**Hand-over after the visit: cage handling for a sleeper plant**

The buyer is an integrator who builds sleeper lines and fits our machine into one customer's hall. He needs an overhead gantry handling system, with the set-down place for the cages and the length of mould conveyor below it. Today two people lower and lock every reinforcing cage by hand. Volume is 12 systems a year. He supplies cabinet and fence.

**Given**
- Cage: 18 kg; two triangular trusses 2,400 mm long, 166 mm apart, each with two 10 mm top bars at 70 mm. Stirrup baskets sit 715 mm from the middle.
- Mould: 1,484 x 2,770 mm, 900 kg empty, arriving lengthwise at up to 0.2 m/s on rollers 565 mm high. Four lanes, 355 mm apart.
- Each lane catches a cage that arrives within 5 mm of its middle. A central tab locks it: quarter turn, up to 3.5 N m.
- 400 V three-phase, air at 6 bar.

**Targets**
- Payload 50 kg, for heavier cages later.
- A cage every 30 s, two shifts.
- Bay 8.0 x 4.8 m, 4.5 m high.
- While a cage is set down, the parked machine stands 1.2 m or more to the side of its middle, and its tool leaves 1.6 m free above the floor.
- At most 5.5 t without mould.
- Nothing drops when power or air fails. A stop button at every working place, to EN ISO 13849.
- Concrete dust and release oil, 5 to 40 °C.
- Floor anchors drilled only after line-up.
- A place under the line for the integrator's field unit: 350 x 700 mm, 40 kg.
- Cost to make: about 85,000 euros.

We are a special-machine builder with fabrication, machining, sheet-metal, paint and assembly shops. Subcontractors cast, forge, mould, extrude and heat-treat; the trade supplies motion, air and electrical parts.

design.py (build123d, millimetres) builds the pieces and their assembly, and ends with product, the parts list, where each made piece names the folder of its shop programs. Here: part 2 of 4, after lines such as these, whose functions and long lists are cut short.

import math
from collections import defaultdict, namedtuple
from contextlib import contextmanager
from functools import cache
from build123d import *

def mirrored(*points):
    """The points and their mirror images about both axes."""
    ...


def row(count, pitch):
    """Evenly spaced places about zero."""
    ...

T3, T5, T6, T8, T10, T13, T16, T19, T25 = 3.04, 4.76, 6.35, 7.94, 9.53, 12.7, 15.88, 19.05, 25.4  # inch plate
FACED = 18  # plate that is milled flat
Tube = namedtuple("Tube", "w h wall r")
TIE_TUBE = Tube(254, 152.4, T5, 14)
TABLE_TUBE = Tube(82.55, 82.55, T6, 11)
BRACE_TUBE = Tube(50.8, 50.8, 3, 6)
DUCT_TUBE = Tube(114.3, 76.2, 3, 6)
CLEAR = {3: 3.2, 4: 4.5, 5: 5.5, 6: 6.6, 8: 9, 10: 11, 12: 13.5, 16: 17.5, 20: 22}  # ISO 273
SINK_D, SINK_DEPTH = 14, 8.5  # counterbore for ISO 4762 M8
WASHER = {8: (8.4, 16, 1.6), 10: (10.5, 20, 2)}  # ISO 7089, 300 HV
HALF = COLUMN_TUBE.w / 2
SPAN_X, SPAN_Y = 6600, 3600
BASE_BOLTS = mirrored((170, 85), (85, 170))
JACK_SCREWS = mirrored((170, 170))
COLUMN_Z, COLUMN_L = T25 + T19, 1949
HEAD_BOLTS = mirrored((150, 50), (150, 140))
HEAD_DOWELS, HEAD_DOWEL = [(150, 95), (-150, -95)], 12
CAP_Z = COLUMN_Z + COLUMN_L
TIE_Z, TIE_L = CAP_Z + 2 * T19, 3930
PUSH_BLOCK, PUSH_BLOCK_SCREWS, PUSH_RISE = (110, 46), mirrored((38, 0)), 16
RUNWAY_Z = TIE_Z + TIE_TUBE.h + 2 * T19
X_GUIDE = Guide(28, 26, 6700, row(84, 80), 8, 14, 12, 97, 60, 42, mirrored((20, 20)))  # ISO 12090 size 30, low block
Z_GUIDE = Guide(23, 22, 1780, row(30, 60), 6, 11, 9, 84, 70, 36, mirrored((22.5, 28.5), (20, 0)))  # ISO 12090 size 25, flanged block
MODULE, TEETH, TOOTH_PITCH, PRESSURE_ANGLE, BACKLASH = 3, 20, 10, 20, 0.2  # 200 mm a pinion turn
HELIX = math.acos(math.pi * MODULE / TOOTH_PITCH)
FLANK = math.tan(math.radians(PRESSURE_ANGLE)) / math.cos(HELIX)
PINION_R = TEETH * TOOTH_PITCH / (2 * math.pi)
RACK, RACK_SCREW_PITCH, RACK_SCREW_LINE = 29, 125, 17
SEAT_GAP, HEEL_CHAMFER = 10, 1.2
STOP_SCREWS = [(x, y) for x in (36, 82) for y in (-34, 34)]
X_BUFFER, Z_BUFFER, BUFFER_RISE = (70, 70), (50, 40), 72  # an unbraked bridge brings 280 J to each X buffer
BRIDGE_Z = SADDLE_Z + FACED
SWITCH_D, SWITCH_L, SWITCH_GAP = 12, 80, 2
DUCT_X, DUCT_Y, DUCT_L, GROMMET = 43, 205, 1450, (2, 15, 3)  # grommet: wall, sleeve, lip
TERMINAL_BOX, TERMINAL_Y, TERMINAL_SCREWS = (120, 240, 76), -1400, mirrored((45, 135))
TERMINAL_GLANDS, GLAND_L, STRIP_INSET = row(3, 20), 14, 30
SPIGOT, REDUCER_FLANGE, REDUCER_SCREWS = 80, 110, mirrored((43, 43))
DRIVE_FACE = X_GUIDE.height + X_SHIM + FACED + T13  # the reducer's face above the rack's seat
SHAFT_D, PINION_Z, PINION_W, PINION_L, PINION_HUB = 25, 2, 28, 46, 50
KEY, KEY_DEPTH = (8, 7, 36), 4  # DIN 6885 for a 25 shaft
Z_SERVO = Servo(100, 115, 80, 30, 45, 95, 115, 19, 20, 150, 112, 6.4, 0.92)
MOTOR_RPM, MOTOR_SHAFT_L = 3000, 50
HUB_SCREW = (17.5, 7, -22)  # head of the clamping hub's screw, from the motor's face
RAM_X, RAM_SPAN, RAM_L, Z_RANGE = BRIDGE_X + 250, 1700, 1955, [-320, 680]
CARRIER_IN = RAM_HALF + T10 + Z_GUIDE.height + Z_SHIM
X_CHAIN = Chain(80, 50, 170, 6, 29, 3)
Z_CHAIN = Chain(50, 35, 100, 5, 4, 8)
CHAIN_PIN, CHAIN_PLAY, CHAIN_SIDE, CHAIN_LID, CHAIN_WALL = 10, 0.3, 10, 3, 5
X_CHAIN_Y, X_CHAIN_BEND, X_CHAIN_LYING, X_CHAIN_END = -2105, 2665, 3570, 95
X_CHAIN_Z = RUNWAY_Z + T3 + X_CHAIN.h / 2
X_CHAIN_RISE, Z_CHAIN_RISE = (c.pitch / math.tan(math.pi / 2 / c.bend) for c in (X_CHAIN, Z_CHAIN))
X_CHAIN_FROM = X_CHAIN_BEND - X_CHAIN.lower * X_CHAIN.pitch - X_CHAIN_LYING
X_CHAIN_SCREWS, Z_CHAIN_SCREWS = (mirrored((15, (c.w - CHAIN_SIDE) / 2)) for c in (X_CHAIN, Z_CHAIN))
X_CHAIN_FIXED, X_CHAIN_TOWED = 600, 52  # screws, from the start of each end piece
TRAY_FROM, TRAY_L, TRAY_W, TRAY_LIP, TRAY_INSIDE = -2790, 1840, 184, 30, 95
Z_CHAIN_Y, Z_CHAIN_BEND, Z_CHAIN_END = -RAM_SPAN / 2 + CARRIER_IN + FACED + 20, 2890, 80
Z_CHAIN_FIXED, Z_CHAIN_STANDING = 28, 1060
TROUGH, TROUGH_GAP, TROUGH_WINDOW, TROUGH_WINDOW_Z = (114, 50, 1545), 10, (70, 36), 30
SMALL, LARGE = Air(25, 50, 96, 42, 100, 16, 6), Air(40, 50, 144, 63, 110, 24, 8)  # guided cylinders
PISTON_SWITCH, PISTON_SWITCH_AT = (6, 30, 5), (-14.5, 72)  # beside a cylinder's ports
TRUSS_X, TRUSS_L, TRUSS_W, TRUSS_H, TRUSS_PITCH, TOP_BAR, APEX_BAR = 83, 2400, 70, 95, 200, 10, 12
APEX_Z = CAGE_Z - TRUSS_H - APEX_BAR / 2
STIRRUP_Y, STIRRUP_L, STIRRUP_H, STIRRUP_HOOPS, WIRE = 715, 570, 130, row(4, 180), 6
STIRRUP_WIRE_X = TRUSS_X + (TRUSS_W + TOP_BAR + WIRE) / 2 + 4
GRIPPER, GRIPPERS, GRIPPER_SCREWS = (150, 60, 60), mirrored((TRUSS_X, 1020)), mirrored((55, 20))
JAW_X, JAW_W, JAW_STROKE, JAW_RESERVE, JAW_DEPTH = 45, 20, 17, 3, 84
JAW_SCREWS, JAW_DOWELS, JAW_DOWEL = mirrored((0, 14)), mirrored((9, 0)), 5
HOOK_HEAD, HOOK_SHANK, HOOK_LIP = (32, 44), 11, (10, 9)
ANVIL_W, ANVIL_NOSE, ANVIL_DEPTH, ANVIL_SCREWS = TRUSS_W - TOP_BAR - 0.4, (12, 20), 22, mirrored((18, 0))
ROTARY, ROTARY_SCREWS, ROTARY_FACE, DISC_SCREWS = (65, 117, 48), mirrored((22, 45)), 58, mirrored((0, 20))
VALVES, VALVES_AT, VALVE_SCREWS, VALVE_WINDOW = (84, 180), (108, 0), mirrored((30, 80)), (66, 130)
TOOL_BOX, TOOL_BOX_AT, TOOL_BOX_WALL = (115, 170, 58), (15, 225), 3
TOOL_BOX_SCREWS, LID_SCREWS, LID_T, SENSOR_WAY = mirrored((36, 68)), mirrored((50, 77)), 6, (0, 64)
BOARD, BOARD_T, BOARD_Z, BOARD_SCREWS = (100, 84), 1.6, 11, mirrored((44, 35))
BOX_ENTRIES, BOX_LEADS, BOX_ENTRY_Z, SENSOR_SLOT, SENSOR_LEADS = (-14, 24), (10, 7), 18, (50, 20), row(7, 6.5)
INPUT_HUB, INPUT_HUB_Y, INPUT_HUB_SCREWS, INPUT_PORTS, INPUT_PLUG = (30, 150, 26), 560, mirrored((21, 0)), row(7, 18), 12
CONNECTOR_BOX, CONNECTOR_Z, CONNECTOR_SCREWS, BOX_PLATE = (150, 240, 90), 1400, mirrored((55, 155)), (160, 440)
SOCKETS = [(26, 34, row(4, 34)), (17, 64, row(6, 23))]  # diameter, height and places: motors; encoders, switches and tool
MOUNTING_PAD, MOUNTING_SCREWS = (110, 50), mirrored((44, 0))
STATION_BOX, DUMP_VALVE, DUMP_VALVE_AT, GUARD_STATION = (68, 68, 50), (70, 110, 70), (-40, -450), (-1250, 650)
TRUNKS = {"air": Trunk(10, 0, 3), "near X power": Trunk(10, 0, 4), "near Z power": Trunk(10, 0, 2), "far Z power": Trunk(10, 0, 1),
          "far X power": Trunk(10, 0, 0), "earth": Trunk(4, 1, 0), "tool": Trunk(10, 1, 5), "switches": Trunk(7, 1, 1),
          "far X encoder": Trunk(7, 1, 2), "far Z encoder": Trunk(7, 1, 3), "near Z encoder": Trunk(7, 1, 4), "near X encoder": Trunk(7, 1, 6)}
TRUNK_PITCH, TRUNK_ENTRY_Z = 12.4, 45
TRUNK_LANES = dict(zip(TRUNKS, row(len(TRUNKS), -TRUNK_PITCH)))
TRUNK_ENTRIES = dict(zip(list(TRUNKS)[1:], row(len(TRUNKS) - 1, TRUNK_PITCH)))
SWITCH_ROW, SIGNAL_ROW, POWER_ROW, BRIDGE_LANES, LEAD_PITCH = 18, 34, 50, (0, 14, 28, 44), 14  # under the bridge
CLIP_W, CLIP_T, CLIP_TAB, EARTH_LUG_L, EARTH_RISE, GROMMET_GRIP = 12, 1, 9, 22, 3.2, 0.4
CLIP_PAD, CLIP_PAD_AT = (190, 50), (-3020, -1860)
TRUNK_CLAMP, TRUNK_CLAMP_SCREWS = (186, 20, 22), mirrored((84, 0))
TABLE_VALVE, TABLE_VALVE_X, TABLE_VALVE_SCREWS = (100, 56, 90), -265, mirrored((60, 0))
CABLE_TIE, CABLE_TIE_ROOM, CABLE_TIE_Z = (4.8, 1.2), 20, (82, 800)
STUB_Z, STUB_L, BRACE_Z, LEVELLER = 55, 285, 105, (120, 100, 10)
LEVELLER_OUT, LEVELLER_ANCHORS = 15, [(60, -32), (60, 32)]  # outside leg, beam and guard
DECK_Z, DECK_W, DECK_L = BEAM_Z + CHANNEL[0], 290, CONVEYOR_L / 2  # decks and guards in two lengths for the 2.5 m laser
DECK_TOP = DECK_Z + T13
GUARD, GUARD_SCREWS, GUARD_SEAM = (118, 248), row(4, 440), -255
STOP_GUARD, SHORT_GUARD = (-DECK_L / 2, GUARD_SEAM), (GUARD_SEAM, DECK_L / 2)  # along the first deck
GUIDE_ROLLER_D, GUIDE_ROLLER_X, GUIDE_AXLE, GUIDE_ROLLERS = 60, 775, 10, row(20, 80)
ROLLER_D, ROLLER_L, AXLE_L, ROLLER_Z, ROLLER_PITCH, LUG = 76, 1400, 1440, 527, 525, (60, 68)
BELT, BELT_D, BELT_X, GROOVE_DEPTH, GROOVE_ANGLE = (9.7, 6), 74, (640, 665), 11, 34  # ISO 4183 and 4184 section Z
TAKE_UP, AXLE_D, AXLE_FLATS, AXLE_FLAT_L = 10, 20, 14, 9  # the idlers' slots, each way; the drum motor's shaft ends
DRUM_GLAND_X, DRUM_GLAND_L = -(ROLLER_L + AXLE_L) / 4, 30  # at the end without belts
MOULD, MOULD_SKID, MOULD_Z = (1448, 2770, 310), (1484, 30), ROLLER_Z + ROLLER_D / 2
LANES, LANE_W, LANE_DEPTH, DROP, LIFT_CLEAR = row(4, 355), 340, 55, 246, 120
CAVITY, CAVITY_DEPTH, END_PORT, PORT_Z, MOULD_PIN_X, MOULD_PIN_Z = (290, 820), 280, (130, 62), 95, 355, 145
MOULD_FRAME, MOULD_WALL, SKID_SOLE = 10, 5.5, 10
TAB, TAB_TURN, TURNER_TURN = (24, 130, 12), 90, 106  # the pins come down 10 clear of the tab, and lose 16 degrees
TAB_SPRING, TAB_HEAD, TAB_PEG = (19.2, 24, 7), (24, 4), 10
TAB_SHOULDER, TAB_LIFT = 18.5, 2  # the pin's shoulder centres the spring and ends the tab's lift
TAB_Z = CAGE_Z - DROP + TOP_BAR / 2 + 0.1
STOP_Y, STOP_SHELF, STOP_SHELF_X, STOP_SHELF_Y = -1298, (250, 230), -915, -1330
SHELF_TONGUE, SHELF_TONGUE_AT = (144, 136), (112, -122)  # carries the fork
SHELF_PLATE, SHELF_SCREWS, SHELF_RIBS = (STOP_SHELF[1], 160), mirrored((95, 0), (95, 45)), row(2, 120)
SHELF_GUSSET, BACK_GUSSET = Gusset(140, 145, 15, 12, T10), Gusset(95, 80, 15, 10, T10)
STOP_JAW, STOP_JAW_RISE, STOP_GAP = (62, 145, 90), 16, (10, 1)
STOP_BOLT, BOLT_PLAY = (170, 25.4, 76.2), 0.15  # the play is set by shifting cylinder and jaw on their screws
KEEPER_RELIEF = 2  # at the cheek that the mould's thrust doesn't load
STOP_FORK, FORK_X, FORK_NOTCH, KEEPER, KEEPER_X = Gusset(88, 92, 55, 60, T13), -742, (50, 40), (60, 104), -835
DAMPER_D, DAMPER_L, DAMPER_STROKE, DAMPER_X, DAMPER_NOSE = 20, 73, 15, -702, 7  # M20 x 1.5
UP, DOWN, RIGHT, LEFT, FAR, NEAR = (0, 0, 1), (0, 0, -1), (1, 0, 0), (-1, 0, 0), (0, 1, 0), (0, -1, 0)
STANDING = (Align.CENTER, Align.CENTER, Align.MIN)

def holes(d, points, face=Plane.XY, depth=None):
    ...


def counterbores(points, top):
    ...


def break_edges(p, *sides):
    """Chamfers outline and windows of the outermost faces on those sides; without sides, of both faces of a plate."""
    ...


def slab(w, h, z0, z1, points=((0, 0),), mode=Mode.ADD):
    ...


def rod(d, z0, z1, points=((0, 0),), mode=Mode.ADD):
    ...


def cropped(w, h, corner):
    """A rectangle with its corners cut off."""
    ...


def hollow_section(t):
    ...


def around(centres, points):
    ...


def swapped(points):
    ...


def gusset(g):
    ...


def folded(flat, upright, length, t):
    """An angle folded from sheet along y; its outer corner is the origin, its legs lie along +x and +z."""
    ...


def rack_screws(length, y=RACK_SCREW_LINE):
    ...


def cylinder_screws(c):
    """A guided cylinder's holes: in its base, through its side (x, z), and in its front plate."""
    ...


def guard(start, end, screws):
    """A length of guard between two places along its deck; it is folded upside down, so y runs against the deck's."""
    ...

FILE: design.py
@cache
def make_stop_guard():
    """Welded to the deck, since it carries the mould's stop."""
    return guard(*STOP_GUARD, (8, around([(STOP_SHELF_Y + DECK_L / 2, SHELF_PLATE[1] / 2)], SHELF_SCREWS)))


def lug_outline():
    (w, h), corner = LUG, 10
    side = [(w / 2, 0), (w / 2, h - corner), (w / 2 - corner, h)]
    Polygon(*side, *[(-x, y) for x, y in side[::-1]], align=None)


@cache
def make_roller_lug():  # its slot takes up the belt
    with BuildPart() as p:
        with BuildSketch():
            lug_outline()
            with Locations((0, ROLLER_Z - DECK_TOP)):
                SlotCenterToCenter(2 * TAKE_UP, CLEAR[10], mode=Mode.SUBTRACT)
        extrude(amount=T10)
    return p.part


@cache
def make_motor_lug():  # its fork holds the drum motor's shaft by the flats
    with BuildPart() as p:
        with BuildSketch():
            lug_outline()
            with Locations((0, ROLLER_Z - DECK_TOP - AXLE_D / 2)):
                RectangleRounded(AXLE_FLATS + 0.2, LUG[1], 2, align=(Align.CENTER, Align.MIN), mode=Mode.SUBTRACT)
        extrude(amount=T10)
    return p.part


GUARD_TOP = DECK_Z + GUARD[1] - T13 / 2
STOP_CYLINDER_X = -MOULD[0] / 2 - STOP_GAP[0] - T10 - LARGE.plate - LARGE.length - LARGE.stroke


@cache
def make_stop_shelf():
    axles = [(-GUIDE_ROLLER_X - STOP_SHELF_X, y - DECK_L / 2 - STOP_SHELF_Y) for y in GUIDE_ROLLERS[1:3]]
    with BuildPart() as p:
        with BuildSketch():
            cropped(*STOP_SHELF, 8)
            with Locations(SHELF_TONGUE_AT):
                RectangleRounded(*SHELF_TONGUE, 4)
        extrude(amount=T13)
        break_edges(p)
        holes(8, around([(STOP_CYLINDER_X - STOP_SHELF_X, STOP_Y - STOP_SHELF_Y)], swapped(cylinder_screws(LARGE)[1])))
        holes(2 * GUIDE_AXLE, axles)
    return p.part


@cache
def make_shelf_plate():
    with BuildPart() as p:
        with BuildSketch():
            RectangleRounded(*SHELF_PLATE, 4)
        extrude(amount=T13)
        holes(CLEAR[8], SHELF_SCREWS)
    return p.part


@cache
def make_shelf_gusset():
    return gusset(SHELF_GUSSET)


@cache
def make_back_gusset():
    return gusset(BACK_GUSSET)


STOP_JAW_REACH = MOULD[1] / 2 + STOP_Y + STOP_GAP[1] + T10
STOP_JAW_X = -MOULD[0] / 2 - STOP_GAP[0] - T10
BOLT_Y, BOLT_RISE = STOP_Y - STOP_JAW_REACH - STOP_BOLT[1] / 2, LARGE.t / 2 + STOP_JAW_RISE


@cache
def make_stop_jaw():
    """Reaches round the mould's corner and stops it."""
    with BuildPart() as p:
        add(folded(*STOP_JAW, T10))
        holes(CLEAR[8], around([(STOP_JAW_RISE, STOP_JAW_REACH)], swapped(cylinder_screws(LARGE)[2])), Plane.YZ)
        holes(CLEAR[DAMPER_D], [(DAMPER_X - STOP_JAW_X, 0)])
    return p.part


@cache
def make_stop_bolt():
    """Backs the jaw and leads the mould's thrust into fork and keeper, past the cylinder's rods; the damper lies on the y axis.
    It is welded on in a jig, square to the jaw's seat."""
    with BuildPart() as p:
        with BuildSketch(Plane.YZ.offset(STOP_JAW_X + STOP_JAW[0] - DAMPER_X)):
            Rectangle(*STOP_BOLT[1:])
        extrude(amount=-STOP_BOLT[0])
        holes(DAMPER_D, [(0, 0)], Plane.XZ)
    return p.part


@cache
def make_stop_fork():  # the bolt slides on its prongs, and the damper passes between them
    with BuildPart() as p:
        add(gusset(STOP_FORK))
        with BuildSketch():
            with Locations((0, BOLT_RISE)):
                RectangleRounded(2 * FORK_NOTCH[0], FORK_NOTCH[1], 8)
        extrude(amount=STOP_FORK.t, mode=Mode.SUBTRACT)
    return p.part


@cache
def make_stop_keeper():  # guides the bolt's tail
    with BuildPart() as p:
        with BuildSketch() as s:
            Rectangle(*KEEPER, align=(Align.CENTER, Align.MIN))
            chamfer(s.vertices().group_by(Axis.Y)[-1], 8)
            with Locations(((BOLT_PLAY - KEEPER_RELIEF) / 2, BOLT_RISE)):
                RectangleRounded(STOP_BOLT[1] + BOLT_PLAY + KEEPER_RELIEF, STOP_BOLT[2] + 3, 1, mode=Mode.SUBTRACT)
        extrude(amount=T13)
    return p.part


# ======== Bought parts
# Reducers, cylinders, grippers, valves and chains have the sizes of their class, not the hole patterns of one maker
CAP_HEAD = {3: (5.5, 2.5), 4: (7, 3), 5: (8.5, 4), 6: (10, 5), 8: (13, 6), 10: (16, 8), 12: (18, 10), 16: (24, 14)}  # ISO 4762: head, key
HEXAGON = {8: (13, 5.3, 6.8), 10: (16, 6.4, 8.4), 12: (18, 7.5, 6), 16: (24, 10, 14.8), 20: (30, 12.5, 10)}  # flats, bolt head, nut (M12, M20: thin)


@cache
def make_cap_screw(size, length):
    head, key = CAP_HEAD[size]
    with BuildPart() as p:
        rod(size, -length, 0)
        rod(head, 0, size)
        with BuildSketch(Plane.XY.offset(size)):
            RegularPolygon(key / 2, 6, major_radius=False)
        extrude(amount=-0.55 * size, mode=Mode.SUBTRACT)
    return p.part


@cache
def make_hex_bolt(size, length):
    with BuildPart() as p:
        with BuildSketch():
            RegularPolygon(HEXAGON[size][0] / 2, 6, major_radius=False)
        extrude(amount=HEXAGON[size][1])
        rod(size, -length, 0)
    return p.part


@cache
def make_nut(size):
    with BuildPart() as p:
        with BuildSketch():
            RegularPolygon(HEXAGON[size][0] / 2, 6, major_radius=False)
            Circle(size / 2, mode=Mode.SUBTRACT)
        extrude(amount=HEXAGON[size][2])
    return p.part


@cache
def make_washer(bore, outside, thickness):  # a toothed one is pressed flat and without its teeth
    with BuildPart() as p:
        rod(outside, 0, thickness)
        holes(bore, [(0, 0)])
    return p.part


@cache
def make_dowel(d, length):
    with BuildPart() as p:
        rod(d, 0, length)
        chamfer(p.edges().filter_by(GeomType.CIRCLE), d / 10)
    return p.part


def rail_section(g, play=0.0, mode=Mode.ADD):
    x, top = g.w / 2 + play, g.h + play
    half = [(x - HEEL_CHAMFER, 0), (x, HEEL_CHAMFER), (x, 0.3 * g.h), (x - 3, 0.42 * g.h), (x - 3, 0.58 * g.h), (x, 0.7 * g.h), (x, top - 2), (x - 2, top)]
    Polygon(*half, *[(-a, b) for a, b in half[::-1]], align=None, mode=mode)


def guide_rail(g):
    with BuildPart() as p:
        with BuildSketch(Plane.YZ):
            rail_section(g)
        extrude(amount=g.length / 2, both=True)
        with Locations(*[(x, 0, g.h) for x in g.holes]):
            CounterBoreHole((g.screw + 1) / 2, g.sink / 2, g.sink_depth, g.h)
    return p.part


def guide_block(g):
    """Steel body between two end caps with wipers."""
    with BuildPart() as p:
        for length, width, top in ((g.block_l - 24, g.block_w, g.height), (g.block_l, 2 * g.w, g.height - 2)):
            with BuildSketch(Plane.YZ):
                with Locations((0, 6)):
                    Rectangle(width, top - 6, align=(Align.CENTER, Align.MIN))
                rail_section(g, 0.05, Mode.SUBTRACT)
            extrude(amount=length / 2, both=True)
        holes(8, g.block_holes, Plane.XY.offset(g.height), 11)
    return p.part


@cache
def make_x_rail():
    return guide_rail(X_GUIDE)


@cache
def make_x_block():
    return guide_block(X_GUIDE)


@cache
def make_z_rail():
    return guide_rail(Z_GUIDE)


@cache
def make_z_block():
    return guide_block(Z_GUIDE)


@cache
def make_rack(length):
    """Pitch line on the x axis, teeth to -y, a gap at the middle."""
    lean, outline = RACK * math.tan(HELIX), []
    for x in row(length // TOOTH_PITCH + 3, TOOTH_PITCH):
        for side, y in ((-1, -MODULE), (-1, 1.25 * MODULE), (1, 1.25 * MODULE), (1, -MODULE)):
            outline.append((x - lean / 2 + side * (TOOTH_PITCH / 4 - y * FLANK), y))
    with BuildPart() as p:
        with BuildSketch():
            Polygon(*outline, (outline[-1][0], RACK - MODULE), (outline[0][0], RACK - MODULE), align=None)
        extrude(amount=RACK / math.cos(HELIX), dir=Vector(lean, 0, RACK).normalized())
        Box(length, 4 * RACK, 4 * RACK, mode=Mode.INTERSECT)
        chamfer(p.edges().filter_by(Axis.X).group_by(Axis.Y)[-1].sort_by(Axis.Z)[0], HEEL_CHAMFER)
        counterbores(rack_screws(length), RACK)
    return p.part


@cache
def make_pinion():
    base, root, tip = PINION_R / math.hypot(1, FLANK), PINION_R - 1.25 * MODULE, PINION_R + MODULE
    twist = -math.tan(HELIX) / PINION_R

    def involute(r):
        roll = math.acos(min(base / r, 1))
        return math.tan(roll) - roll

    def on_flank(tooth, side, r):
        half = (TOOTH_PITCH / 2 - BACKLASH) / (2 * PINION_R) + involute(PINION_R) - involute(r)
        a = math.pi / 2 + twist * (PINION_Z - RACK / 2) + 2 * math.pi * tooth / TEETH + side * half
        return r * math.cos(a), r * math.sin(a)

    with BuildPart() as p:
        with BuildSketch(mode=Mode.PRIVATE) as teeth:
            with BuildLine():
                for k in range(TEETH):
                    for side in (-1, 1):
                        Line(on_flank(k, side, root), on_flank(k, side, base))
                        Spline(*[on_flank(k, side, base + (tip - base) * f) for f in (0, 0.2, 0.45, 0.7, 1)])
                    Line(on_flank(k, -1, tip), on_flank(k, 1, tip))
                    Line(on_flank(k, 1, root), on_flank(k + 1, -1, root))
            make_face()
        add(Solid.extrude_linear_with_rotation(teeth.face(), (0, 0, 0), (0, 0, PINION_W), math.degrees(twist * PINION_W)))
        rod(PINION_HUB, PINION_W, PINION_L)
        holes(SHAFT_D, [(0, 0)])
        slab(KEY[0], KEY[1] + 0.6, 0, PINION_L, [(0, KEY_Y)], Mode.SUBTRACT)
    return p.part


KEY_Y = SHAFT_D / 2 - KEY_DEPTH + KEY[1] / 2
SHAFT_END = PINION_Z - DRIVE_FACE


@cache
def make_key():
    with BuildPart() as p:
        with BuildSketch(Plane.XZ):
            SlotOverall(KEY[2], KEY[0], rotation=90)
        extrude(amount=KEY[1] / 2, both=True)
    return p.part


def motor_screws(s):
    return mirrored((s.circle / math.sqrt(8),) * 2)


def hub_screw(s):
    return Plane(Vector(HUB_SCREW) + (0, 0, s.reducer_l), (1, 0, 0), (0, 1, 0))


@cache
def make_reducer(s):
    """Output flange, ring gear housing and motor adapter; z = 0 is the mounting face."""
    neck, top = s.reducer_l - 42, s.reducer_l
    with BuildPart() as p:
        rod(SPIGOT - 0.03, -5, 0)
        with BuildSketch():
            cropped(REDUCER_FLANGE, REDUCER_FLANGE, 6)
        extrude(amount=16)
        rod(100, 16, neck)
        with Locations((0, 0, neck - 24)):
            Cone(50, s.adapter / 2 - 1, 24, align=STANDING)
        with BuildSketch(Plane.XY.offset(neck)):
            cropped(s.adapter, s.adapter, 8)
        extrude(amount=top - neck)
        for d, z0, z1 in ((35.2, -5, 0), (72, 0, 38), (86, 38, 86), (20.2, 86, 92), (60, 92, top), (s.spigot, top - 6, top)):
            rod(d, z0, z1, mode=Mode.SUBTRACT)
        holes(8, REDUCER_SCREWS, depth=16)
        holes(8, motor_screws(s), Plane.XY.offset(top), 18)
        with Locations(hub_screw(s)):
            rod(13, 0, s.adapter, mode=Mode.SUBTRACT)
    return p.part


@cache
def make_output_bearings():  # two 30207 taper roller bearings back to back
    with BuildPart() as p:
        rod(72, 0, 37)
        holes(35.1, [(0, 0)])
        rod(58, 17, 20, mode=Mode.SUBTRACT)
    return p.part


@cache
def make_output_shaft():  # with the planet carrier
    with BuildPart() as p:
        rod(SHAFT_D, SHAFT_END + 1, SHAFT_END + PINION_L)
        chamfer(p.edges().sort_by(Axis.Z)[0], 1)
        rod(35, SHAFT_END + PINION_L, 39)
        rod(80, 39, 54)
        with PolarLocations(24, 3):
            rod(36, 54, 82)
        add(Pos(0, KEY_Y, SHAFT_END + PINION_L / 2) * make_key(), mode=Mode.SUBTRACT)
        holes(8, [(0, 0)], Plane.XY.offset(SHAFT_END), 20)
    return p.part


@cache
def make_sun_shaft(s):  # with its clamping hub
    with BuildPart() as p:
        rod(11, 56, 84)
        rod(20, 84, 94)
        rod(48, 94, s.reducer_l - 10)
        rod(s.shaft, s.reducer_l - MOTOR_SHAFT_L - 1, s.reducer_l, mode=Mode.SUBTRACT)
        slab(30, 2, s.reducer_l - 40, s.reducer_l, [(15, 0)], Mode.SUBTRACT)
        with Locations(hub_screw(s)):
            for d, z0, z1 in ((11, 0, 20), (CLEAR[6], -7, 0), (6, -18, -7)):
                rod(d, z0, z1, mode=Mode.SUBTRACT)
    return p.part


def motor_plugs(s):
    """Middles of the power and the encoder plug."""
    return [(s.flange / 2 + 14, -16, s.length - 58), (s.flange / 2 + 14, 16, s.length - 24)]


@cache
def make_motor(s):
    """Flange, wound stator and end shield."""
    with BuildPart() as p:
        rod(s.spigot - 0.03, -5, 0)
        with BuildSketch():
            cropped(s.flange, s.flange, 4)
        extrude(amount=12)
        with BuildSketch():
            Rectangle(s.flange, s.flange)
            with Locations(*mirrored((s.circle / math.sqrt(8) + 12,) * 2)):
                RectangleRounded(40, 40, 8, mode=Mode.SUBTRACT)
        extrude(amount=s.length)
        with Locations(*motor_plugs(s)):
            Box(28, 26, 26)
        rod(s.flange / 2 + 1, 24, s.length - 18, mode=Mode.SUBTRACT)
        holes(s.shaft + 0.1, [(0, 0)])
        holes(CLEAR[8], motor_screws(s))
    return p.part


@cache
def make_rotor(s):  # with its brake and encoder discs
    end = s.length + s.brake_l
    with BuildPart() as p:
        rod(s.shaft, -MOTOR_SHAFT_L, end + 10)
        rod(s.flange / 2, 24.1, s.length - 18.1)
        rod(44, end + 10, end + 12)
        if s.brake_l:
            rod(70, s.length + 4, s.length + 9)
    return p.part


@cache
def make_brake():
    with BuildPart() as p:
        with BuildSketch():
            cropped(Z_SERVO.flange - 4, Z_SERVO.flange - 4, 24)
        extrude(amount=Z_SERVO.brake_l)
        rod(72, 3.8, 9.2, mode=Mode.SUBTRACT)
        holes(Z_SERVO.shaft + 1, [(0, 0)])
    return p.part


@cache
def make_encoder(s):
    with BuildPart() as p:
        rod(s.cap_d, 0, s.cap_l)
        fillet(p.edges().sort_by(Axis.Z)[-1], 5)
        rod(s.cap_d - 8, 0, s.cap_l - 14, mode=Mode.SUBTRACT)
    return p.part


@cache
def make_buffer(d, length):
    with BuildPart() as p:
        rod(d, 0, length)
        fillet(p.edges().sort_by(Axis.Z)[-1], 5)
        rod(10, -12, 0)
    return p.part


DAMPER_PISTON = -40


@cache
def make_damper_body():
    """Threaded all along; z = 0 is its front."""
    with BuildPart() as p:
        rod(DAMPER_D, -DAMPER_L, 0)
        chamfer(p.edges().filter_by(GeomType.CIRCLE), 1)
        rod(12.1, DAMPER_PISTON - STOP_GAP[1], DAMPER_PISTON + 8 + DAMPER_STROKE - STOP_GAP[1], mode=Mode.SUBTRACT)
        rod(6.1, DAMPER_PISTON, 0, mode=Mode.SUBTRACT)
    return p.part


@cache
def make_damper_rod():  # pressed in by the mould
    with BuildPart() as p:
        rod(12, DAMPER_PISTON, DAMPER_PISTON + 8)
        rod(6, DAMPER_PISTON, DAMPER_NOSE)
        rod(16, DAMPER_NOSE - 5, DAMPER_NOSE)
    return p.part


@cache
def make_sensor(length):
    """M12 x 1 barrel; z = 0 is the sensing face."""
    with BuildPart() as p:
        rod(SWITCH_D, 0, length)
        chamfer(p.edges().filter_by(GeomType.CIRCLE), 0.6)
    return p.part


def chain_length(c, length, socket=True, tongue=True):
    """Closed energy chain from a pin's eye at x = 0 to a pin at x = length; it bends toward +z."""
    h, play, cheek = c.h / 2, CHAIN_PLAY, 4
    relief = h * math.tan(math.radians(90 / c.bend + 1)) + play
    with BuildPart() as p:
        with BuildSketch(Plane.XZ):
            rear = [(relief, h), (play, 0), (play, -h)] if socket else [(0, h), (0, -h)]
            front = [(length - play, -h), (length - play, 0), (length - relief, h)] if tongue else [(length, -h), (length, h)]
            Polygon(*rear, *front, align=None)
            if socket:
                Circle(CHAIN_PIN - 1)
            if tongue:
                with Locations((length, 0)):
                    Circle(CHAIN_PIN - 1 + play, mode=Mode.SUBTRACT)
        extrude(amount=c.w / 2, both=True)
        if socket:
            Box(c.h, c.w - 2 * cheek, c.h - 2 * CHAIN_LID, mode=Mode.SUBTRACT)
        if tongue:
            with Locations((length, 0, 0)):
                Cylinder(h - CHAIN_LID - 0.5, c.w - 2 * (cheek + play), rotation=(90, 0, 0))
                Cylinder(CHAIN_PIN / 2, c.w, rotation=(90, 0, 0))
                Box(c.h, c.w - 2 * CHAIN_SIDE, c.h - 2 * CHAIN_LID, mode=Mode.SUBTRACT)
        if socket:
            holes(CHAIN_PIN + play, [(0, 0)], Plane.XZ)
        Box(3 * length, c.w - 2 * CHAIN_SIDE, c.h - 2 * CHAIN_WALL, mode=Mode.SUBTRACT)
    return p.part


@cache
def make_chain_link(c):
    return chain_length(c, c.pitch)


def link_seams(c, places):
    """The joints of links that never leave the straight."""
    with BuildPart() as p:
        with BuildSketch(*[Plane.YZ.offset(x) for x in places]):
            Rectangle(c.w + 2, c.h + 2)
            Rectangle(c.w - 2, c.h - 2, mode=Mode.SUBTRACT)
        extrude(amount=CHAIN_PLAY, both=True)
    return p.part


@cache
def make_x_chain_run():
    c = X_CHAIN
    with BuildPart() as p:
        add(chain_length(c, X_CHAIN_LYING, socket=False))
        add(link_seams(c, range(X_CHAIN_LYING - c.pitch, 0, -c.pitch)), mode=Mode.SUBTRACT)
        slab(200, c.w - 2 * CHAIN_SIDE, -c.h, 0, [(TRAY_FROM - X_CHAIN_FROM - 100, 0)], Mode.SUBTRACT)
        holes(5, around([(X_CHAIN_FIXED, 0)], X_CHAIN_SCREWS), Plane.XY.offset(-c.h / 2), 16)
    return p.part


@cache
def make_x_chain_end():
    c, boss = X_CHAIN, X_CHAIN_Z + X_CHAIN_RISE - BRIDGE_Z - T25
    with BuildPart() as p:
        add(chain_length(c, X_CHAIN_END, tongue=False))
        slab(50, c.w, boss, -c.h / 2, [(X_CHAIN_TOWED, 0)])
        holes(5, around([(X_CHAIN_TOWED, 0)], X_CHAIN_SCREWS), Plane.XY.offset(boss), 16)
    return p.part


@cache
def make_z_chain_end():
    c, boss = Z_CHAIN, CARRIER_IN + FACED - RAM_SPAN / 2 - Z_CHAIN_Y
    with BuildPart() as p:
        add(chain_length(c, Z_CHAIN_END, socket=False))
        slab(50, c.w, boss, -c.h / 2, [(Z_CHAIN_FIXED, 0)])
        holes(CLEAR[5], around([(Z_CHAIN_FIXED, 0)], Z_CHAIN_SCREWS))
    return p.part


@cache
def make_z_chain_run():
    c, held, boss = Z_CHAIN, [(Z_CHAIN_STANDING - Z_CHAIN_FIXED, 0)], -Z_CHAIN.h / 2 - TROUGH_GAP
    with BuildPart() as p:
        add(chain_length(c, Z_CHAIN_STANDING, tongue=False))
        add(link_seams(c, range(c.pitch, Z_CHAIN_STANDING - c.pitch, c.pitch)), mode=Mode.SUBTRACT)
        slab(50, c.w, boss, -c.h / 2, held)
        holes(5, around(held, Z_CHAIN_SCREWS), Plane.XY.offset(boss), 16)
    return p.part


def piston_parts(c):
    """Where the piston starts, its length, and the guide rods' places."""
    return 0.25 * c.length, 0.15 * c.length, mirrored((c.w * 17 / 48, 0))


def cylinder_port(c):
    return c.w / 2 + 8, 0, c.length / 2


def sensor_seat(c):
    return Plane((c.w / 2, *PISTON_SWITCH_AT), (0, 1, 0), (1, 0, 0))


ROTARY_SENSOR_SEAT = Plane((0, -ROTARY[1] / 2, ROTARY[2] / 2), (0, 0, 1), (0, -1, 0))


def piston_sensor(seat):  # the part that stands out of its slot
    with Locations(seat):
        slab(*PISTON_SWITCH[:2], 0, PISTON_SWITCH[2])


@cache
def make_cylinder_body(c):
    (start, piston, guides), (base, side, _) = piston_parts(c), cylinder_screws(c)
    with BuildPart() as p:
        with BuildSketch():
            cropped(c.w, c.t, 3)
        extrude(amount=c.length)
        with Locations(cylinder_port(c)):
            Box(8, 20, 20, align=(Align.MAX, Align.CENTER, Align.CENTER))
        piston_sensor(sensor_seat(c))
        rod(c.bore, start, start + piston + c.stroke, mode=Mode.SUBTRACT)
        rod(c.w / 8 + 0.1, start, c.length, guides + [(0, 0)], Mode.SUBTRACT)
        holes(c.screw, base, depth=2.5 * c.screw)
        holes(CLEAR[c.screw], side, Plane.XZ)
    return p.part


@cache
def make_cylinder_slide(c):
    start, piston, guides = piston_parts(c)
    with BuildPart() as p:
        with BuildSketch(Plane.XY.offset(c.length + c.plate)):
            cropped(c.w - 4, c.t - 4, 3)
        extrude(amount=-0.75 * c.plate)
        holes(c.screw, cylinder_screws(c)[2], Plane.XY.offset(c.length))
        rod(c.w / 8, start + 1, c.length + c.plate / 2, guides + [(0, 0)])
        rod(c.bore - 0.1, start, start + piston)
    return p.part


@cache
def make_input_hub():
    w, length, h = INPUT_HUB
    with BuildPart() as p:
        slab(w, length, 0, h)
        slab(w + 24, 16, 0, 3)
        rod(10, h, h + INPUT_PLUG, [(0, y) for y in INPUT_PORTS])
        holes(CLEAR[4], INPUT_HUB_SCREWS)
    return p.part


@cache
def make_gripper():
    w, t, h = GRIPPER
    with BuildPart() as p:
        with BuildSketch():
            cropped(w, t, 4)
        extrude(amount=h)
        slab(w, JAW_W + 0.1, h - 8, h, mode=Mode.SUBTRACT)
        slab(w, JAW_W + 12.1, h - 18.05, h - 7.95, mode=Mode.SUBTRACT)
        holes(6, GRIPPER_SCREWS, depth=15)
        for side in (-1, 1):
            holes(6, around([(0, ANVIL_DEPTH)], ANVIL_SCREWS), Plane.XZ.offset(side * t / 2), 13)
    return p.part


@cache
def make_gripper_jaw():
    with BuildPart() as p:
        slab(30, JAW_W + 12, GRIPPER[2] - 18, GRIPPER[2] - 8)
        slab(30, JAW_W, GRIPPER[2] - 8, JAW_DEPTH + HOOK_HEAD[1] / 2)
        holes(6, around([(0, JAW_DEPTH)], JAW_SCREWS), Plane.XZ)
        holes(JAW_DOWEL, around([(0, JAW_DEPTH)], JAW_DOWELS), Plane.XZ)
    return p.part


@cache
def make_rotary_cylinder():
    with BuildPart() as p:
        with BuildSketch():
            cropped(*ROTARY[:2], 4)
        extrude(amount=ROTARY[2])
        piston_sensor(ROTARY_SENSOR_SEAT)
        rod(40.1, 19.9, 36.1, mode=Mode.SUBTRACT)
        rod(25.1, 36, ROTARY[2], mode=Mode.SUBTRACT)
        holes(6, ROTARY_SCREWS, depth=15)
    return p.part


@cache
def make_rotary_table():
    with BuildPart() as p:
        rod(40, 20, 36)
        rod(25, 36, ROTARY_FACE)
        rod(60, ROTARY[2] + 0.5, ROTARY_FACE)
        holes(6, DISC_SCREWS, Plane.XY.offset(ROTARY_FACE), 12)
    return p.part


@cache
def make_valve_island():
    with BuildPart() as p:
        slab(*VALVES, 0, 8)
        slab(VALVES[0], VALVES[1] - 36, 8, 36)
        slab(VALVES[0] + 16, 19, 36, 74, [(0, y) for y in row(6, 22)])
        rod(14, 74, 90, [(x, y) for x in (-30, 30) for y in row(6, 22)])
        holes(CLEAR[6], VALVE_SCREWS)
    return p.part

@cache
def make_table_valve():
    with BuildPart() as p:
        slab(TABLE_VALVE[0] + 40, BRACE_TUBE.w, 0, 6)
        with BuildSketch():
            cropped(*TABLE_VALVE[:2], 4)
        extrude(amount=TABLE_VALVE[2] - 22)
        slab(26, 40, TABLE_VALVE[2] - 22, TABLE_VALVE[2], [(x, 0) for x in row(3, 32)])
        holes(CLEAR[6], TABLE_VALVE_SCREWS)
    return p.part


@cache
def make_tool_box():
    (w, length, h), wall = TOOL_BOX, TOOL_BOX_WALL
    with BuildPart() as p:
        with BuildSketch():
            RectangleRounded(w, length, 6)
        extrude(amount=h)
        with BuildSketch(Plane.XY.offset(wall)):
            Rectangle(w - 2 * wall, length - 2 * wall)
            with Locations(*LID_SCREWS):
                RectangleRounded(14, 14, 2, mode=Mode.SUBTRACT)
        extrude(amount=h, mode=Mode.SUBTRACT)
        rod(7, wall, BOARD_Z, BOARD_SCREWS)
        with BuildSketch():
            with Locations(SENSOR_WAY):
                SlotOverall(*SENSOR_SLOT)
        extrude(amount=wall, mode=Mode.SUBTRACT)
        with Locations(Plane.XZ):  # two cable glands
            rod(22, length / 2, length / 2 + 18, [(x, BOX_ENTRY_Z) for x in BOX_ENTRIES])
        for x, d in zip(BOX_ENTRIES, BOX_LEADS):
            holes(d + 0.2, [(x, BOX_ENTRY_Z)], Plane.XZ.offset(length / 2), 20)
        holes(3, BOARD_SCREWS, Plane.XY.offset(BOARD_Z), 8)
        holes(4, LID_SCREWS, Plane.XY.offset(h), 13)
        holes(CLEAR[4], TOOL_BOX_SCREWS)
    return p.part


@cache
def make_lead_grommet():
    with BuildPart() as p:
        for grow, height in ((4, 2), (GROMMET_GRIP, -TOOL_BOX_WALL - 4)):
            with BuildSketch():
                SlotOverall(*(size + grow for size in SENSOR_SLOT))
            extrude(amount=height)
        holes(4, [(x, 0) for x in SENSOR_LEADS])
    return p.part


@cache
def make_cable_clip(d):
    """P-clip about its screw; the cable runs along y, on the -x side."""
    with BuildPart() as p:
        with BuildSketch(Plane.XZ):
            with Locations((-CLIP_TAB - d / 2, 0)):
                Rectangle(CLIP_TAB + d / 2 + CLIP_W / 2, CLIP_T, align=Align.MIN)
                with Locations((0, CLIP_T + d / 2)):
                    Circle(d / 2 + CLIP_T)
                    Circle(d / 2, mode=Mode.SUBTRACT)
        extrude(amount=CLIP_W / 2, both=True)
        holes(CLEAR[6], [(0, 0)])
    return p.part


@cache
def make_trunk_clamp():  # both halves as one
    w, t, h = TRUNK_CLAMP
    with BuildPart() as p:
        slab(w, t, 0, h)
        for name, x in TRUNK_LANES.items():
            holes(TRUNKS[name].d, [(x, h / 2)], Plane.XZ)
        holes(CLEAR[6], TRUNK_CLAMP_SCREWS)
    return p.part


@cache
def make_earth_lug():
    with BuildPart() as p:
        with BuildSketch():
            Circle(6)
            Rectangle(EARTH_LUG_L / 2 + 2, 6, align=(Align.MIN, Align.CENTER))
        extrude(amount=CLIP_T)
        with BuildSketch(Plane.YZ.offset(EARTH_LUG_L)):
            with Locations((0, EARTH_RISE)):
                Circle(EARTH_RISE - 0.1)
                Circle(EARTH_RISE - CLIP_T - 0.1, mode=Mode.SUBTRACT)
        extrude(amount=-EARTH_LUG_L / 2)
        holes(CLEAR[6], [(0, 0)])
    return p.part


@cache
def make_tool_box_lid():
    with BuildPart() as p:
        with BuildSketch():
            RectangleRounded(*TOOL_BOX[:2], 6)
        extrude(amount=LID_T)
        chamfer(p.edges().group_by(Axis.Z)[-1], 1)
        holes(CLEAR[4], LID_SCREWS)
    return p.part


def wired_box(size, screws):
    w, length, h = size
    with BuildPart() as p:
        with BuildSketch():
            RectangleRounded(w - 3, length, 5)
        extrude(amount=h - 12)
        with BuildSketch(Plane.XY.offset(h - 12)):
            RectangleRounded(w, length + 3, 6)
        extrude(amount=12)
        slab(w - 14, 2 * screws[-1][1] + 20, 0, 4)
        slab(w - 9, length - 12, 4, h - 2, mode=Mode.SUBTRACT)
        slab(w - 16, length - 2 * STRIP_INSET, 4, 52)
        holes(CLEAR[6], screws)
    return p.part


@cache
def make_terminal_box():  # three glands at each end
    with BuildPart() as p:
        add(wired_box(TERMINAL_BOX, TERMINAL_SCREWS))
        glands = [(x, SWITCH_ROW) for x in TERMINAL_GLANDS]
        for end in (-1, 1):
            wall = Plane((0, end * TERMINAL_BOX[1] / 2, 0), (-end, 0, 0), (0, end, 0))
            with Locations(wall):
                rod(16, 0, GLAND_L, glands)
            holes(7.2, glands, wall, GLAND_L + 1)
    return p.part


@cache
def make_connector_box():  # keyed sockets face down, and the lines leave through an entry plate on top
    end = CONNECTOR_BOX[1] / 2
    with BuildPart() as p:
        add(wired_box(CONNECTOR_BOX, CONNECTOR_SCREWS))
        with Locations(Plane.XZ.offset(end)):
            for d, z, places in SOCKETS:
                rod(d, 0, 22, [(x, z) for x in places])
                rod(d - 5, 8, 22, [(x, z) for x in places], Mode.SUBTRACT)
        for name, x in TRUNK_ENTRIES.items():
            holes(TRUNKS[name].d + 0.2, [(x, TRUNK_ENTRY_Z)], Plane.XZ.offset(-end), 8)
    return p.part


def lugged_case(size):
    with BuildPart() as p:
        with BuildSketch():
            RectangleRounded(*size[:2], 6)
        extrude(amount=size[2])
        slab(MOUNTING_PAD[0] - 6, 24, 0, 4)
        holes(CLEAR[6], MOUNTING_SCREWS)
    return p.part


@cache
def make_station_box():  # its gland faces down
    with BuildPart() as p:
        add(lugged_case(STATION_BOX))
        with Locations(Plane.XZ.offset(STATION_BOX[1] / 2)):
            rod(16, 0, GLAND_L, [(0, STATION_BOX[2] / 2)])
    return p.part


@cache
def make_dump_valve():  # the plant's coupling and the silencer stand on its front
    with BuildPart() as p:
        add(lugged_case(DUMP_VALVE))
        rod(24, DUMP_VALVE[2], DUMP_VALVE[2] + 30, mirrored((0, 25)))
    return p.part


@cache
def make_stop_button():
    with BuildPart() as p:
        rod(28, 0, 18)
        rod(40, 18, 32)
        fillet(p.edges().sort_by(Axis.Z)[-1], 6)
    return p.part


@cache
def make_levelling_foot():
    with BuildPart() as p:
        with BuildSketch():
            with Locations((LEVELLER_OUT, 0)):
                RectangleRounded(*LEVELLER[:2], 8)
        extrude(amount=LEVELLER[2])
        rod(16, LEVELLER[2], 130)
        holes(CLEAR[10], LEVELLER_ANCHORS)
    return p.part


@cache
def make_guide_roller():
    """A screw through its inner sleeve is its axle, so each roller comes out alone."""
    height = GUARD_TOP - T5 - DECK_TOP
    with BuildPart() as p:
        rod(GUIDE_ROLLER_D, 4, height - 4)
        rod(20, 0, height)
        holes(GUIDE_AXLE + 0.4, [(0, 0)])
    return p.part


@cache
def make_roller_axle():
    with BuildPart() as p:
        rod(AXLE_D, -AXLE_L / 2, AXLE_L / 2)
        for end in (-1, 1):
            holes(10, [(0, 0)], Plane.XY.offset(end * AXLE_L / 2), 20)
    return p.part


@cache
def make_drum_stator():
    tip = AXLE_L / 2 + AXLE_FLAT_L
    with BuildPart() as p:
        with BuildSketch():
            Circle(AXLE_D / 2)
            Rectangle(AXLE_FLATS, 2 * AXLE_D, mode=Mode.INTERSECT)
        extrude(amount=tip, both=True)
        rod(AXLE_D, -AXLE_L / 2, AXLE_L / 2)
        rod(60, -200, 200)
        with Locations(Plane.YZ):
            rod(14, -DRUM_GLAND_L, 0, [(0, DRUM_GLAND_X)])
        for end in (-1, 1):
            holes(8, [(0, 0)], Plane.XY.offset(end * tip), 20)
    return p.part


def belt_section(depth, rim=0):
    """The V, and for a groove the straight mouth above it."""
    top, r = BELT[0], BELT_D / 2
    foot = top - 2 * depth * math.tan(math.radians(GROOVE_ANGLE / 2))
    half = [(r - depth, -foot / 2), (r, -top / 2)] + [(r + rim, -top / 2)] * bool(rim)
    Polygon(*half, *[(a, -b) for a, b in half[::-1]], align=None)


@cache
def make_roller_shell():
    end = ROLLER_L / 2
    with BuildPart() as p:
        rod(ROLLER_D, -end, end)
        rod(ROLLER_D - 8, 30 - end, BELT_X[0] - 15, mode=Mode.SUBTRACT)
        with BuildSketch(Plane.YZ):
            with Locations(*[(0, x) for x in BELT_X]):
                belt_section(GROOVE_DEPTH, 2)
        revolve(axis=Axis.Z, mode=Mode.SUBTRACT)
        holes(20.1, [(0, 0)])
    return p.part


@cache
def make_roller_belt():
    with BuildPart() as p:
        with BuildSketch(mode=Mode.PRIVATE) as way:
            SlotCenterToCenter(ROLLER_PITCH, BELT_D)
        with BuildSketch(Plane.YZ):
            belt_section(BELT[1])
        sweep(path=way.wire())
    return p.part


@cache
def make_duct_grommet():
    t, (wall, sleeve, lip) = DUCT_TUBE, GROMMET
    with BuildPart() as p:
        with BuildSketch():
            hollow_section(t._replace(wall=t.wall + wall))
        extrude(amount=lip)
        with BuildSketch():
            hollow_section(Tube(t.w - 2 * t.wall + GROMMET_GRIP, t.h - 2 * t.wall + GROMMET_GRIP, wall, t.r - t.wall))
        extrude(amount=-sleeve)
    return p.part


@cache
def make_cable_tie():  # round a table leg and its three leads
    t, (width, band) = TABLE_TUBE, CABLE_TIE
    with BuildPart() as p:
        with BuildSketch():
            with Locations((0, CABLE_TIE_ROOM / 2)):
                hollow_section(Tube(t.w + 2 * band, t.h + CABLE_TIE_ROOM + 2 * band, band, t.r + band))
            with Locations((-20, t.h / 2 + CABLE_TIE_ROOM)):
                Rectangle(8, 6, align=(Align.CENTER, Align.MIN))
        extrude(amount=width)
    return p.part


# ======== The work: mould and cages
MOULD_FLOOR = MOULD_Z + MOULD_SKID[1]


def mould_pans(grow):
    """One lane's pockets and truss slots; grown by the wall, their outside."""
    length, h = MOULD[1:]
    with BuildPart() as p:
        with BuildSketch(Plane.XY.offset(h)):
            with Locations(*mirrored((0, STIRRUP_Y))):
                RectangleRounded(CAVITY[0] + 2 * grow, CAVITY[1] + 2 * grow, 35 + grow)
            with Locations(*mirrored((0, length / 2 - 115))):
                Rectangle(CAVITY[0] + 2 * grow, 200 + 2 * grow)
            with Locations(*mirrored((0, 165))):
                RectangleRounded(250 + 2 * grow, 170 + 2 * grow, 25 + grow)
        extrude(amount=-CAVITY_DEPTH - grow)
        with BuildSketch(Plane.XZ):
            with Locations(*[(x, APEX_Z - DROP - MOULD_FLOOR) for x in (-TRUSS_X, TRUSS_X)]):
                Polygon((-8 - grow, -grow), (8 + grow, -grow), (38 + grow, 60), (-38 - grow, 60), align=None)
        extrude(amount=length / 2 - 100, both=True)
    return p.part


@cache
def make_mould():
    """Sheet pans hang from a deck inside a plate frame; it is open below."""
    (w, length, h), deck, tab = MOULD, MOULD[2] - LANE_DEPTH, TAB_Z - MOULD_FLOOR
    lanes, head, peg = [(x, 0) for x in LANES], tab + TAB[2] + TAB_SPRING[2], (TAB[0] + TAB_PEG) / 2
    inside, outside = mould_pans(0), mould_pans(MOULD_WALL)
    with BuildPart() as room:
        slab(w - 2 * MOULD_FRAME, length - 2 * MOULD_FRAME, 0, deck - MOULD_WALL)
        with Locations(*lanes):
            add(outside, mode=Mode.SUBTRACT)
    with BuildPart() as p:
        with BuildSketch():
            RectangleRounded(w, length, 12)
        extrude(amount=h)
        with BuildSketch(Plane.XZ.offset(length / 2)):
            with Locations(*[(x, PORT_Z) for x in LANES]):
                RectangleRounded(*END_PORT, 12)
        extrude(amount=28)
        add(room.part, mode=Mode.SUBTRACT)
        slab(LANE_W, length - 30, deck, h, lanes, Mode.SUBTRACT)
        with Locations(*lanes):
            add(inside, mode=Mode.SUBTRACT)
        with BuildSketch(Plane.XZ.offset(length / 2), Plane.XZ.offset(-length / 2)):
            with Locations(*[(x, PORT_Z) for x in LANES]):
                RectangleRounded(END_PORT[0] - 16, END_PORT[1] - 16, 6)
        extrude(amount=40, both=True, mode=Mode.SUBTRACT)
        with BuildSketch(Plane.XZ.offset(-265)):  # lead-in lugs on the lane walls
            with Locations(*[(x + LANE_W / 2, deck) for x in LANES]):
                Polygon((-42, 0), (8, 0), (8, 80), (-8, 80), align=None)
        extrude(amount=-25)
        rod(30, deck, tab, lanes)
        rod(12, tab, head, lanes)
        rod(TAB_SHOULDER, tab + TAB[2] + TAB_LIFT, head, lanes)
        rod(TAB_HEAD[0], head, head + TAB_HEAD[1], lanes)
        rod(TAB_PEG, deck, tab + TAB[2], around(lanes, [(peg, peg)]))  # stops the tab both open and shut
    return p.part


@cache
def make_mould_skid():
    with BuildPart() as p:
        slab(MOULD_SKID[0], MOULD[1], 0, MOULD_SKID[1])
        slab(MOULD_SKID[0] - 320, MOULD[1] - 100, 0, MOULD_SKID[1], mode=Mode.SUBTRACT)
        slab(MOULD[0] - 2 * MOULD_FRAME, MOULD[1] - 100, SKID_SOLE, MOULD_SKID[1], mode=Mode.SUBTRACT)
    return p.part


@cache
def make_mould_pin():
    with BuildPart() as p:
        rod(44, 0, 14)
        rod(32, 14, 85)
        chamfer(p.edges().sort_by(Axis.Z)[-1], 5)
    return p.part


@cache
def make_locking_tab():
    """Its bevelled underside rides onto the top bars."""
    with BuildPart() as p:
        with BuildSketch():
            SlotOverall(TAB[1], TAB[0], rotation=90)
        extrude(amount=TAB[2])
        chamfer(p.edges().group_by(Axis.Z)[0], 2)
        holes(12.2, [(0, 0)])
    return p.part


@cache
def make_tab_spring():
    """Crest-to-crest wave spring, four turns of 2.4 x 0.38 strip, 33 N/mm and 8.8 high when free; drawn as a plain ring."""
    return make_washer(*TAB_SPRING)


@cache
def make_truss():
    """Two top bars at z = 0, an apex bar below, and two zigzag wires, square in section."""
    slant, lean = math.hypot(TRUSS_W / 2, TRUSS_H), math.degrees(math.atan2(TRUSS_W / 2, TRUSS_H))
    nodes = [(y, slant * (k % 2 == 0)) for k, y in enumerate(row(2 * TRUSS_L // TRUSS_PITCH - 1, TRUSS_PITCH / 2))]
    with BuildPart() as p:
        with BuildSketch(Plane.XZ):
            with Locations(*mirrored((TRUSS_W / 2, 0))):
                Circle(TOP_BAR / 2)
            with Locations((0, -TRUSS_H)):
                Circle(APEX_BAR / 2)
        extrude(amount=TRUSS_L / 2, both=True)
        for side in (-1, 1):
            with BuildSketch(Plane(Pos(0, 0, -TRUSS_H) * Rot(0, side * lean, 0) * Location(Plane.YZ))):
                Polygon(*[(y, z - 3.6) for y, z in nodes], *[(y, z + 3.6) for y, z in nodes[::-1]], align=None)
            extrude(amount=WIRE / 2, both=True)
    return p.part


@cache
def make_stirrup():
    """Hoops that hang on the outer top bars, tied by four long wires."""
    bar, bend = TRUSS_X + TRUSS_W / 2, (TOP_BAR + WIRE) / 2
    half = [(bar - 5, bend), (bar + bend, bend), (bar + bend, -STIRRUP_H)]
    with BuildPart() as hoop:
        with BuildLine(Plane.XZ) as path:
            FilletPolyline(*half, *[(-x, z) for x, z in half[::-1]], radius=bend)
        with BuildSketch(Plane((half[0][0], 0, bend), z_dir=(1, 0, 0))):
            Circle(WIRE / 2)
        sweep(path=path.wire())
    with BuildPart() as p:
        with BuildSketch(Plane.XZ):
            with Locations(*[(side * STIRRUP_WIRE_X, z) for side in (-1, 1) for z in ((TOP_BAR - WIRE) / 2, -TRUSS_H)]):
                Circle(WIRE / 2)
        extrude(amount=STIRRUP_L / 2, both=True)
        with Locations(*[(0, y) for y in STIRRUP_HOOPS]):
            add(hoop.part)
    return p.part


# ======== Putting it together: each call records a copy's place, its body, its joins and its step
OVER, ON_EDGE = Rot(180, 0, 0), Rot(90, 0, 0)
QUARTERS = (0, 90, 180, 270)
PLACES, BODIES = defaultdict(list), defaultdict(list, frame=[])
JOINS, JOINTS, STOPS, LOOPS, COUPLES, DRIVES, CABLES, STEPS = [], [], [], [], [], [], [], [[]]


def frame(origin, x, z):
    return Location(Plane(origin, x, z))


def spot(at, *point):
    return tuple((at * Pos(*point)).position if point else at.position)


def heading(at, way=UP):
    return tuple(round(v, 9) for v in Vector(spot(at, *way)) - at.position)


def standing(x, y, z, t):
    """Sets a plate of thickness t upright, centred on y."""
    return Pos(x, y + t / 2, z) * ON_EDGE


def hanging(x, y, z, t):
    return Pos(x, y - t / 2, z) * Rot(-90, 0, 0)


def place(piece, at, body="frame"):
    PLACES[piece].append(at)
    BODIES[body].append(f"{piece}-{len(PLACES[piece])}")
    return BODIES[body][-1]


def put(copies, way=UP, travel=300):
    STEPS[-1].append({"put": list(copies), "from": way, "travel": travel} if STEPS[-1] else {"put": list(copies)})


def fit(piece, at, way=UP, body="frame", weld=(), travel=300):
    copy = place(piece, at, body)
    put([copy], way, travel)
    JOINS.extend([copy, other, "weld"] for other in weld)  # MAG fillet welds
    return copy


def screws(piece, at, points, body="frame"):
    """Screws with their heads on the xy plane of at; class 8.8 or better, set with thread locker."""
    put([place(piece, at * Pos(*p), body) for p in points], heading(at), int(piece.rpartition("x")[2]) + 30)


def slot_screws(size, length, at, points, body="frame"):
    """Cap screws over slots, each on a washer that keeps its head from sinking into the slot's edges."""
    put([place(f"Washer M{size}", at * Pos(*p), body) for p in points], heading(at), 30)
    screws(f"Cap screw M{size}x{length}", at * Pos(0, 0, WASHER[size][2]), points, body)


def dowels(piece, at, points, into, body="frame"):
    for p in points:
        JOINS.append([fit(piece, at * Pos(*p), heading(at), body, travel=60), into, "press"])


@contextmanager
def group(name, way=UP, travel=400, path=None):
    """What is built aside and then brought in as one."""
    STEPS.append([])
    yield
    steps = STEPS.pop()
    STEPS[-1].append({"group": name, "steps": steps})
    STEPS[-1].append({"put": ["@" + name], **({"path": path} if path else {"from": way, "travel": travel})})


def joint(name, kind, on, at, axis, **more):
    JOINTS.append({"name": name, "type": kind, "on": on, "moves": more.pop("moves", name), "at": at, "axis": axis, **more})


def push_screw(edge, gap, body="frame"):
    """A block on a plate's edge, whose locked screw shifts the plate above."""
    fit("Push block", edge, heading(edge), body, travel=60)
    screws("Cap screw M8x25", edge * Pos(0, 0, T13), PUSH_BLOCK_SCREWS, body)
    with group(f"push screw {len(PLACES['Push block'])}", heading(edge), 70):
        fit("Hex bolt M10x45", edge * Pos(0, PUSH_RISE, 45 - gap), body=body)
        fit("Nut M10", edge * Pos(0, PUSH_RISE, T13), heading(edge, DOWN), body, travel=50)


def end_stop(at, buffer, body="frame", thin_wall=0):
    """x points away from what it stops; behind a thin wall the screws get nuts."""
    with group(f"stop {len(PLACES['Stop base']) + 1}", heading(at), 120):
        base = fit("Stop base", at, body=body)
        face = fit("Stop face", at * frame((0, 0, T13), FAR, RIGHT), heading(at), body, [base])
        fit("Stop gusset", at * standing(T13, 0, T13, T13), heading(at), body, [base, face])
        fit(buffer, at * frame((0, 0, BUFFER_RISE), FAR, LEFT), heading(at, LEFT), body, travel=50)
    screws("Cap screw M8x30" if thin_wall else "Cap screw M8x25", at * Pos(0, 0, T13), STOP_SCREWS, body)
    if thin_wall:
        nuts = [place("Nut M8", at * Pos(*p, -thin_wall) * OVER, body) for p in STOP_SCREWS]
        STEPS[-1].append({"put": nuts, "path": [heading(at, (0, 0, -20)), heading(at, (150, 0, 0))]})


def sensor(piece, at, nut, body):
    """Screwed through a plate, and locked by a nut that far above its face."""
    fit(piece, at, heading(at), body, travel=nut + 10)
    fit("Thin nut M12", at * Pos(0, 0, nut), heading(at), body, travel=40)


def seats(piece, s, length, at, onto, body="frame"):
    """A row of seats under a rail or rack; onto(x) gives what the one at that place is welded to."""
    for each in (at * Pos(x, 0, 0) for x in row(math.ceil(length / s.pitch), s.pitch)):
        fit(piece, each, heading(at), body, onto(round(spot(each)[0])))


def stop_station(at):
    put([place("Station box", at), place("Station button", at * Pos(0, 0, STATION_BOX[2]))], heading(at), 100)
    screws("Cap screw M6x12", at * Pos(0, 0, 4), MOUNTING_SCREWS)


def build_column(x, y):
    at = Pos(x, y, 0)
    fit("Floor plate", at)
    with group(f"column {len(PLACES['Column']) + 1}", travel=2200):
        base = fit("Base plate", at * Pos(0, 0, T25))
        column = fit("Column", at * Pos(0, 0, COLUMN_Z), weld=[base])
        cap = fit("Column cap", at * Pos(0, 0, CAP_Z), weld=[column])
        for side in (at * Rot(0, 0, a) for a in QUARTERS):
            fit("Foot gusset", side * standing(HALF, 0, COLUMN_Z, T19), heading(side, RIGHT), weld=[base, column])
            fit("Head gusset", side * hanging(HALF, 0, CAP_Z, T19), heading(side, RIGHT), weld=[cap, column])
        if x < 0 and y < 0:
            fit("Box plate", CONNECTOR_AT * Pos(0, 0, -T10), FAR, weld=[column])
            fit("Mounting pad", DUMP_VALVE_PLACE * Pos(0, 0, -T10), FAR, weld=[column])
        dowels("Dowel 12x32", at * Pos(0, 0, CAP_Z + 1), HEAD_DOWELS, cap)
    for p in JACK_SCREWS:
        screws("Hex bolt M16x25", at * Pos(0, 0, T25 + 25), [p])
    for p in BASE_BOLTS:
        screws("Hex bolt M20x40", at * Pos(0, 0, COLUMN_Z), [p])


CONNECTOR_AT = frame((-SPAN_X / 2, HALF + T10 - SPAN_Y / 2, CONNECTOR_Z), LEFT, FAR)
DUMP_VALVE_PLACE = CONNECTOR_AT * Pos(*DUMP_VALVE_AT)
CLIP_FACE = Pos(*CLIP_PAD_AT, RUNWAY_Z - T10) * OVER


def outward(side):
    """Turns +y away from the bay."""
    return Rot(0, 0, 0 if side > 0 else 180)


def build_tie(x):
    with group(f"tie {len(PLACES['Tie']) + 1}"):
        middle = Pos(x, 0, TIE_Z + TIE_TUBE.h / 2)
        tie = fit("Tie", middle)
        for side in (-1, 1):
            fit("Tie cap", middle * outward(-side) * Pos(0, -TIE_L / 2, 0) * ON_EDGE, (0, side, 0), weld=[tie])
            fit("Tie seat", Pos(x, side * SPAN_Y / 2, TIE_Z - T19), DOWN, weld=[tie])
            fit("Runway seat", Pos(x, side * SPAN_Y / 2, TIE_Z + TIE_TUBE.h) * outward(side), weld=[tie])
    screws("Cap screw M16x35", Pos(x, 0, CAP_Z) * OVER, around(mirrored((0, SPAN_Y / 2)), HEAD_BOLTS))


def lay_rack(piece, at, length, body):
    rack = fit(piece, at, heading(at), body, travel=80)
    screws("Cap screw M8x30", at * Pos(0, 0, RACK - SINK_DEPTH), rack_screws(length), body)
    return rack
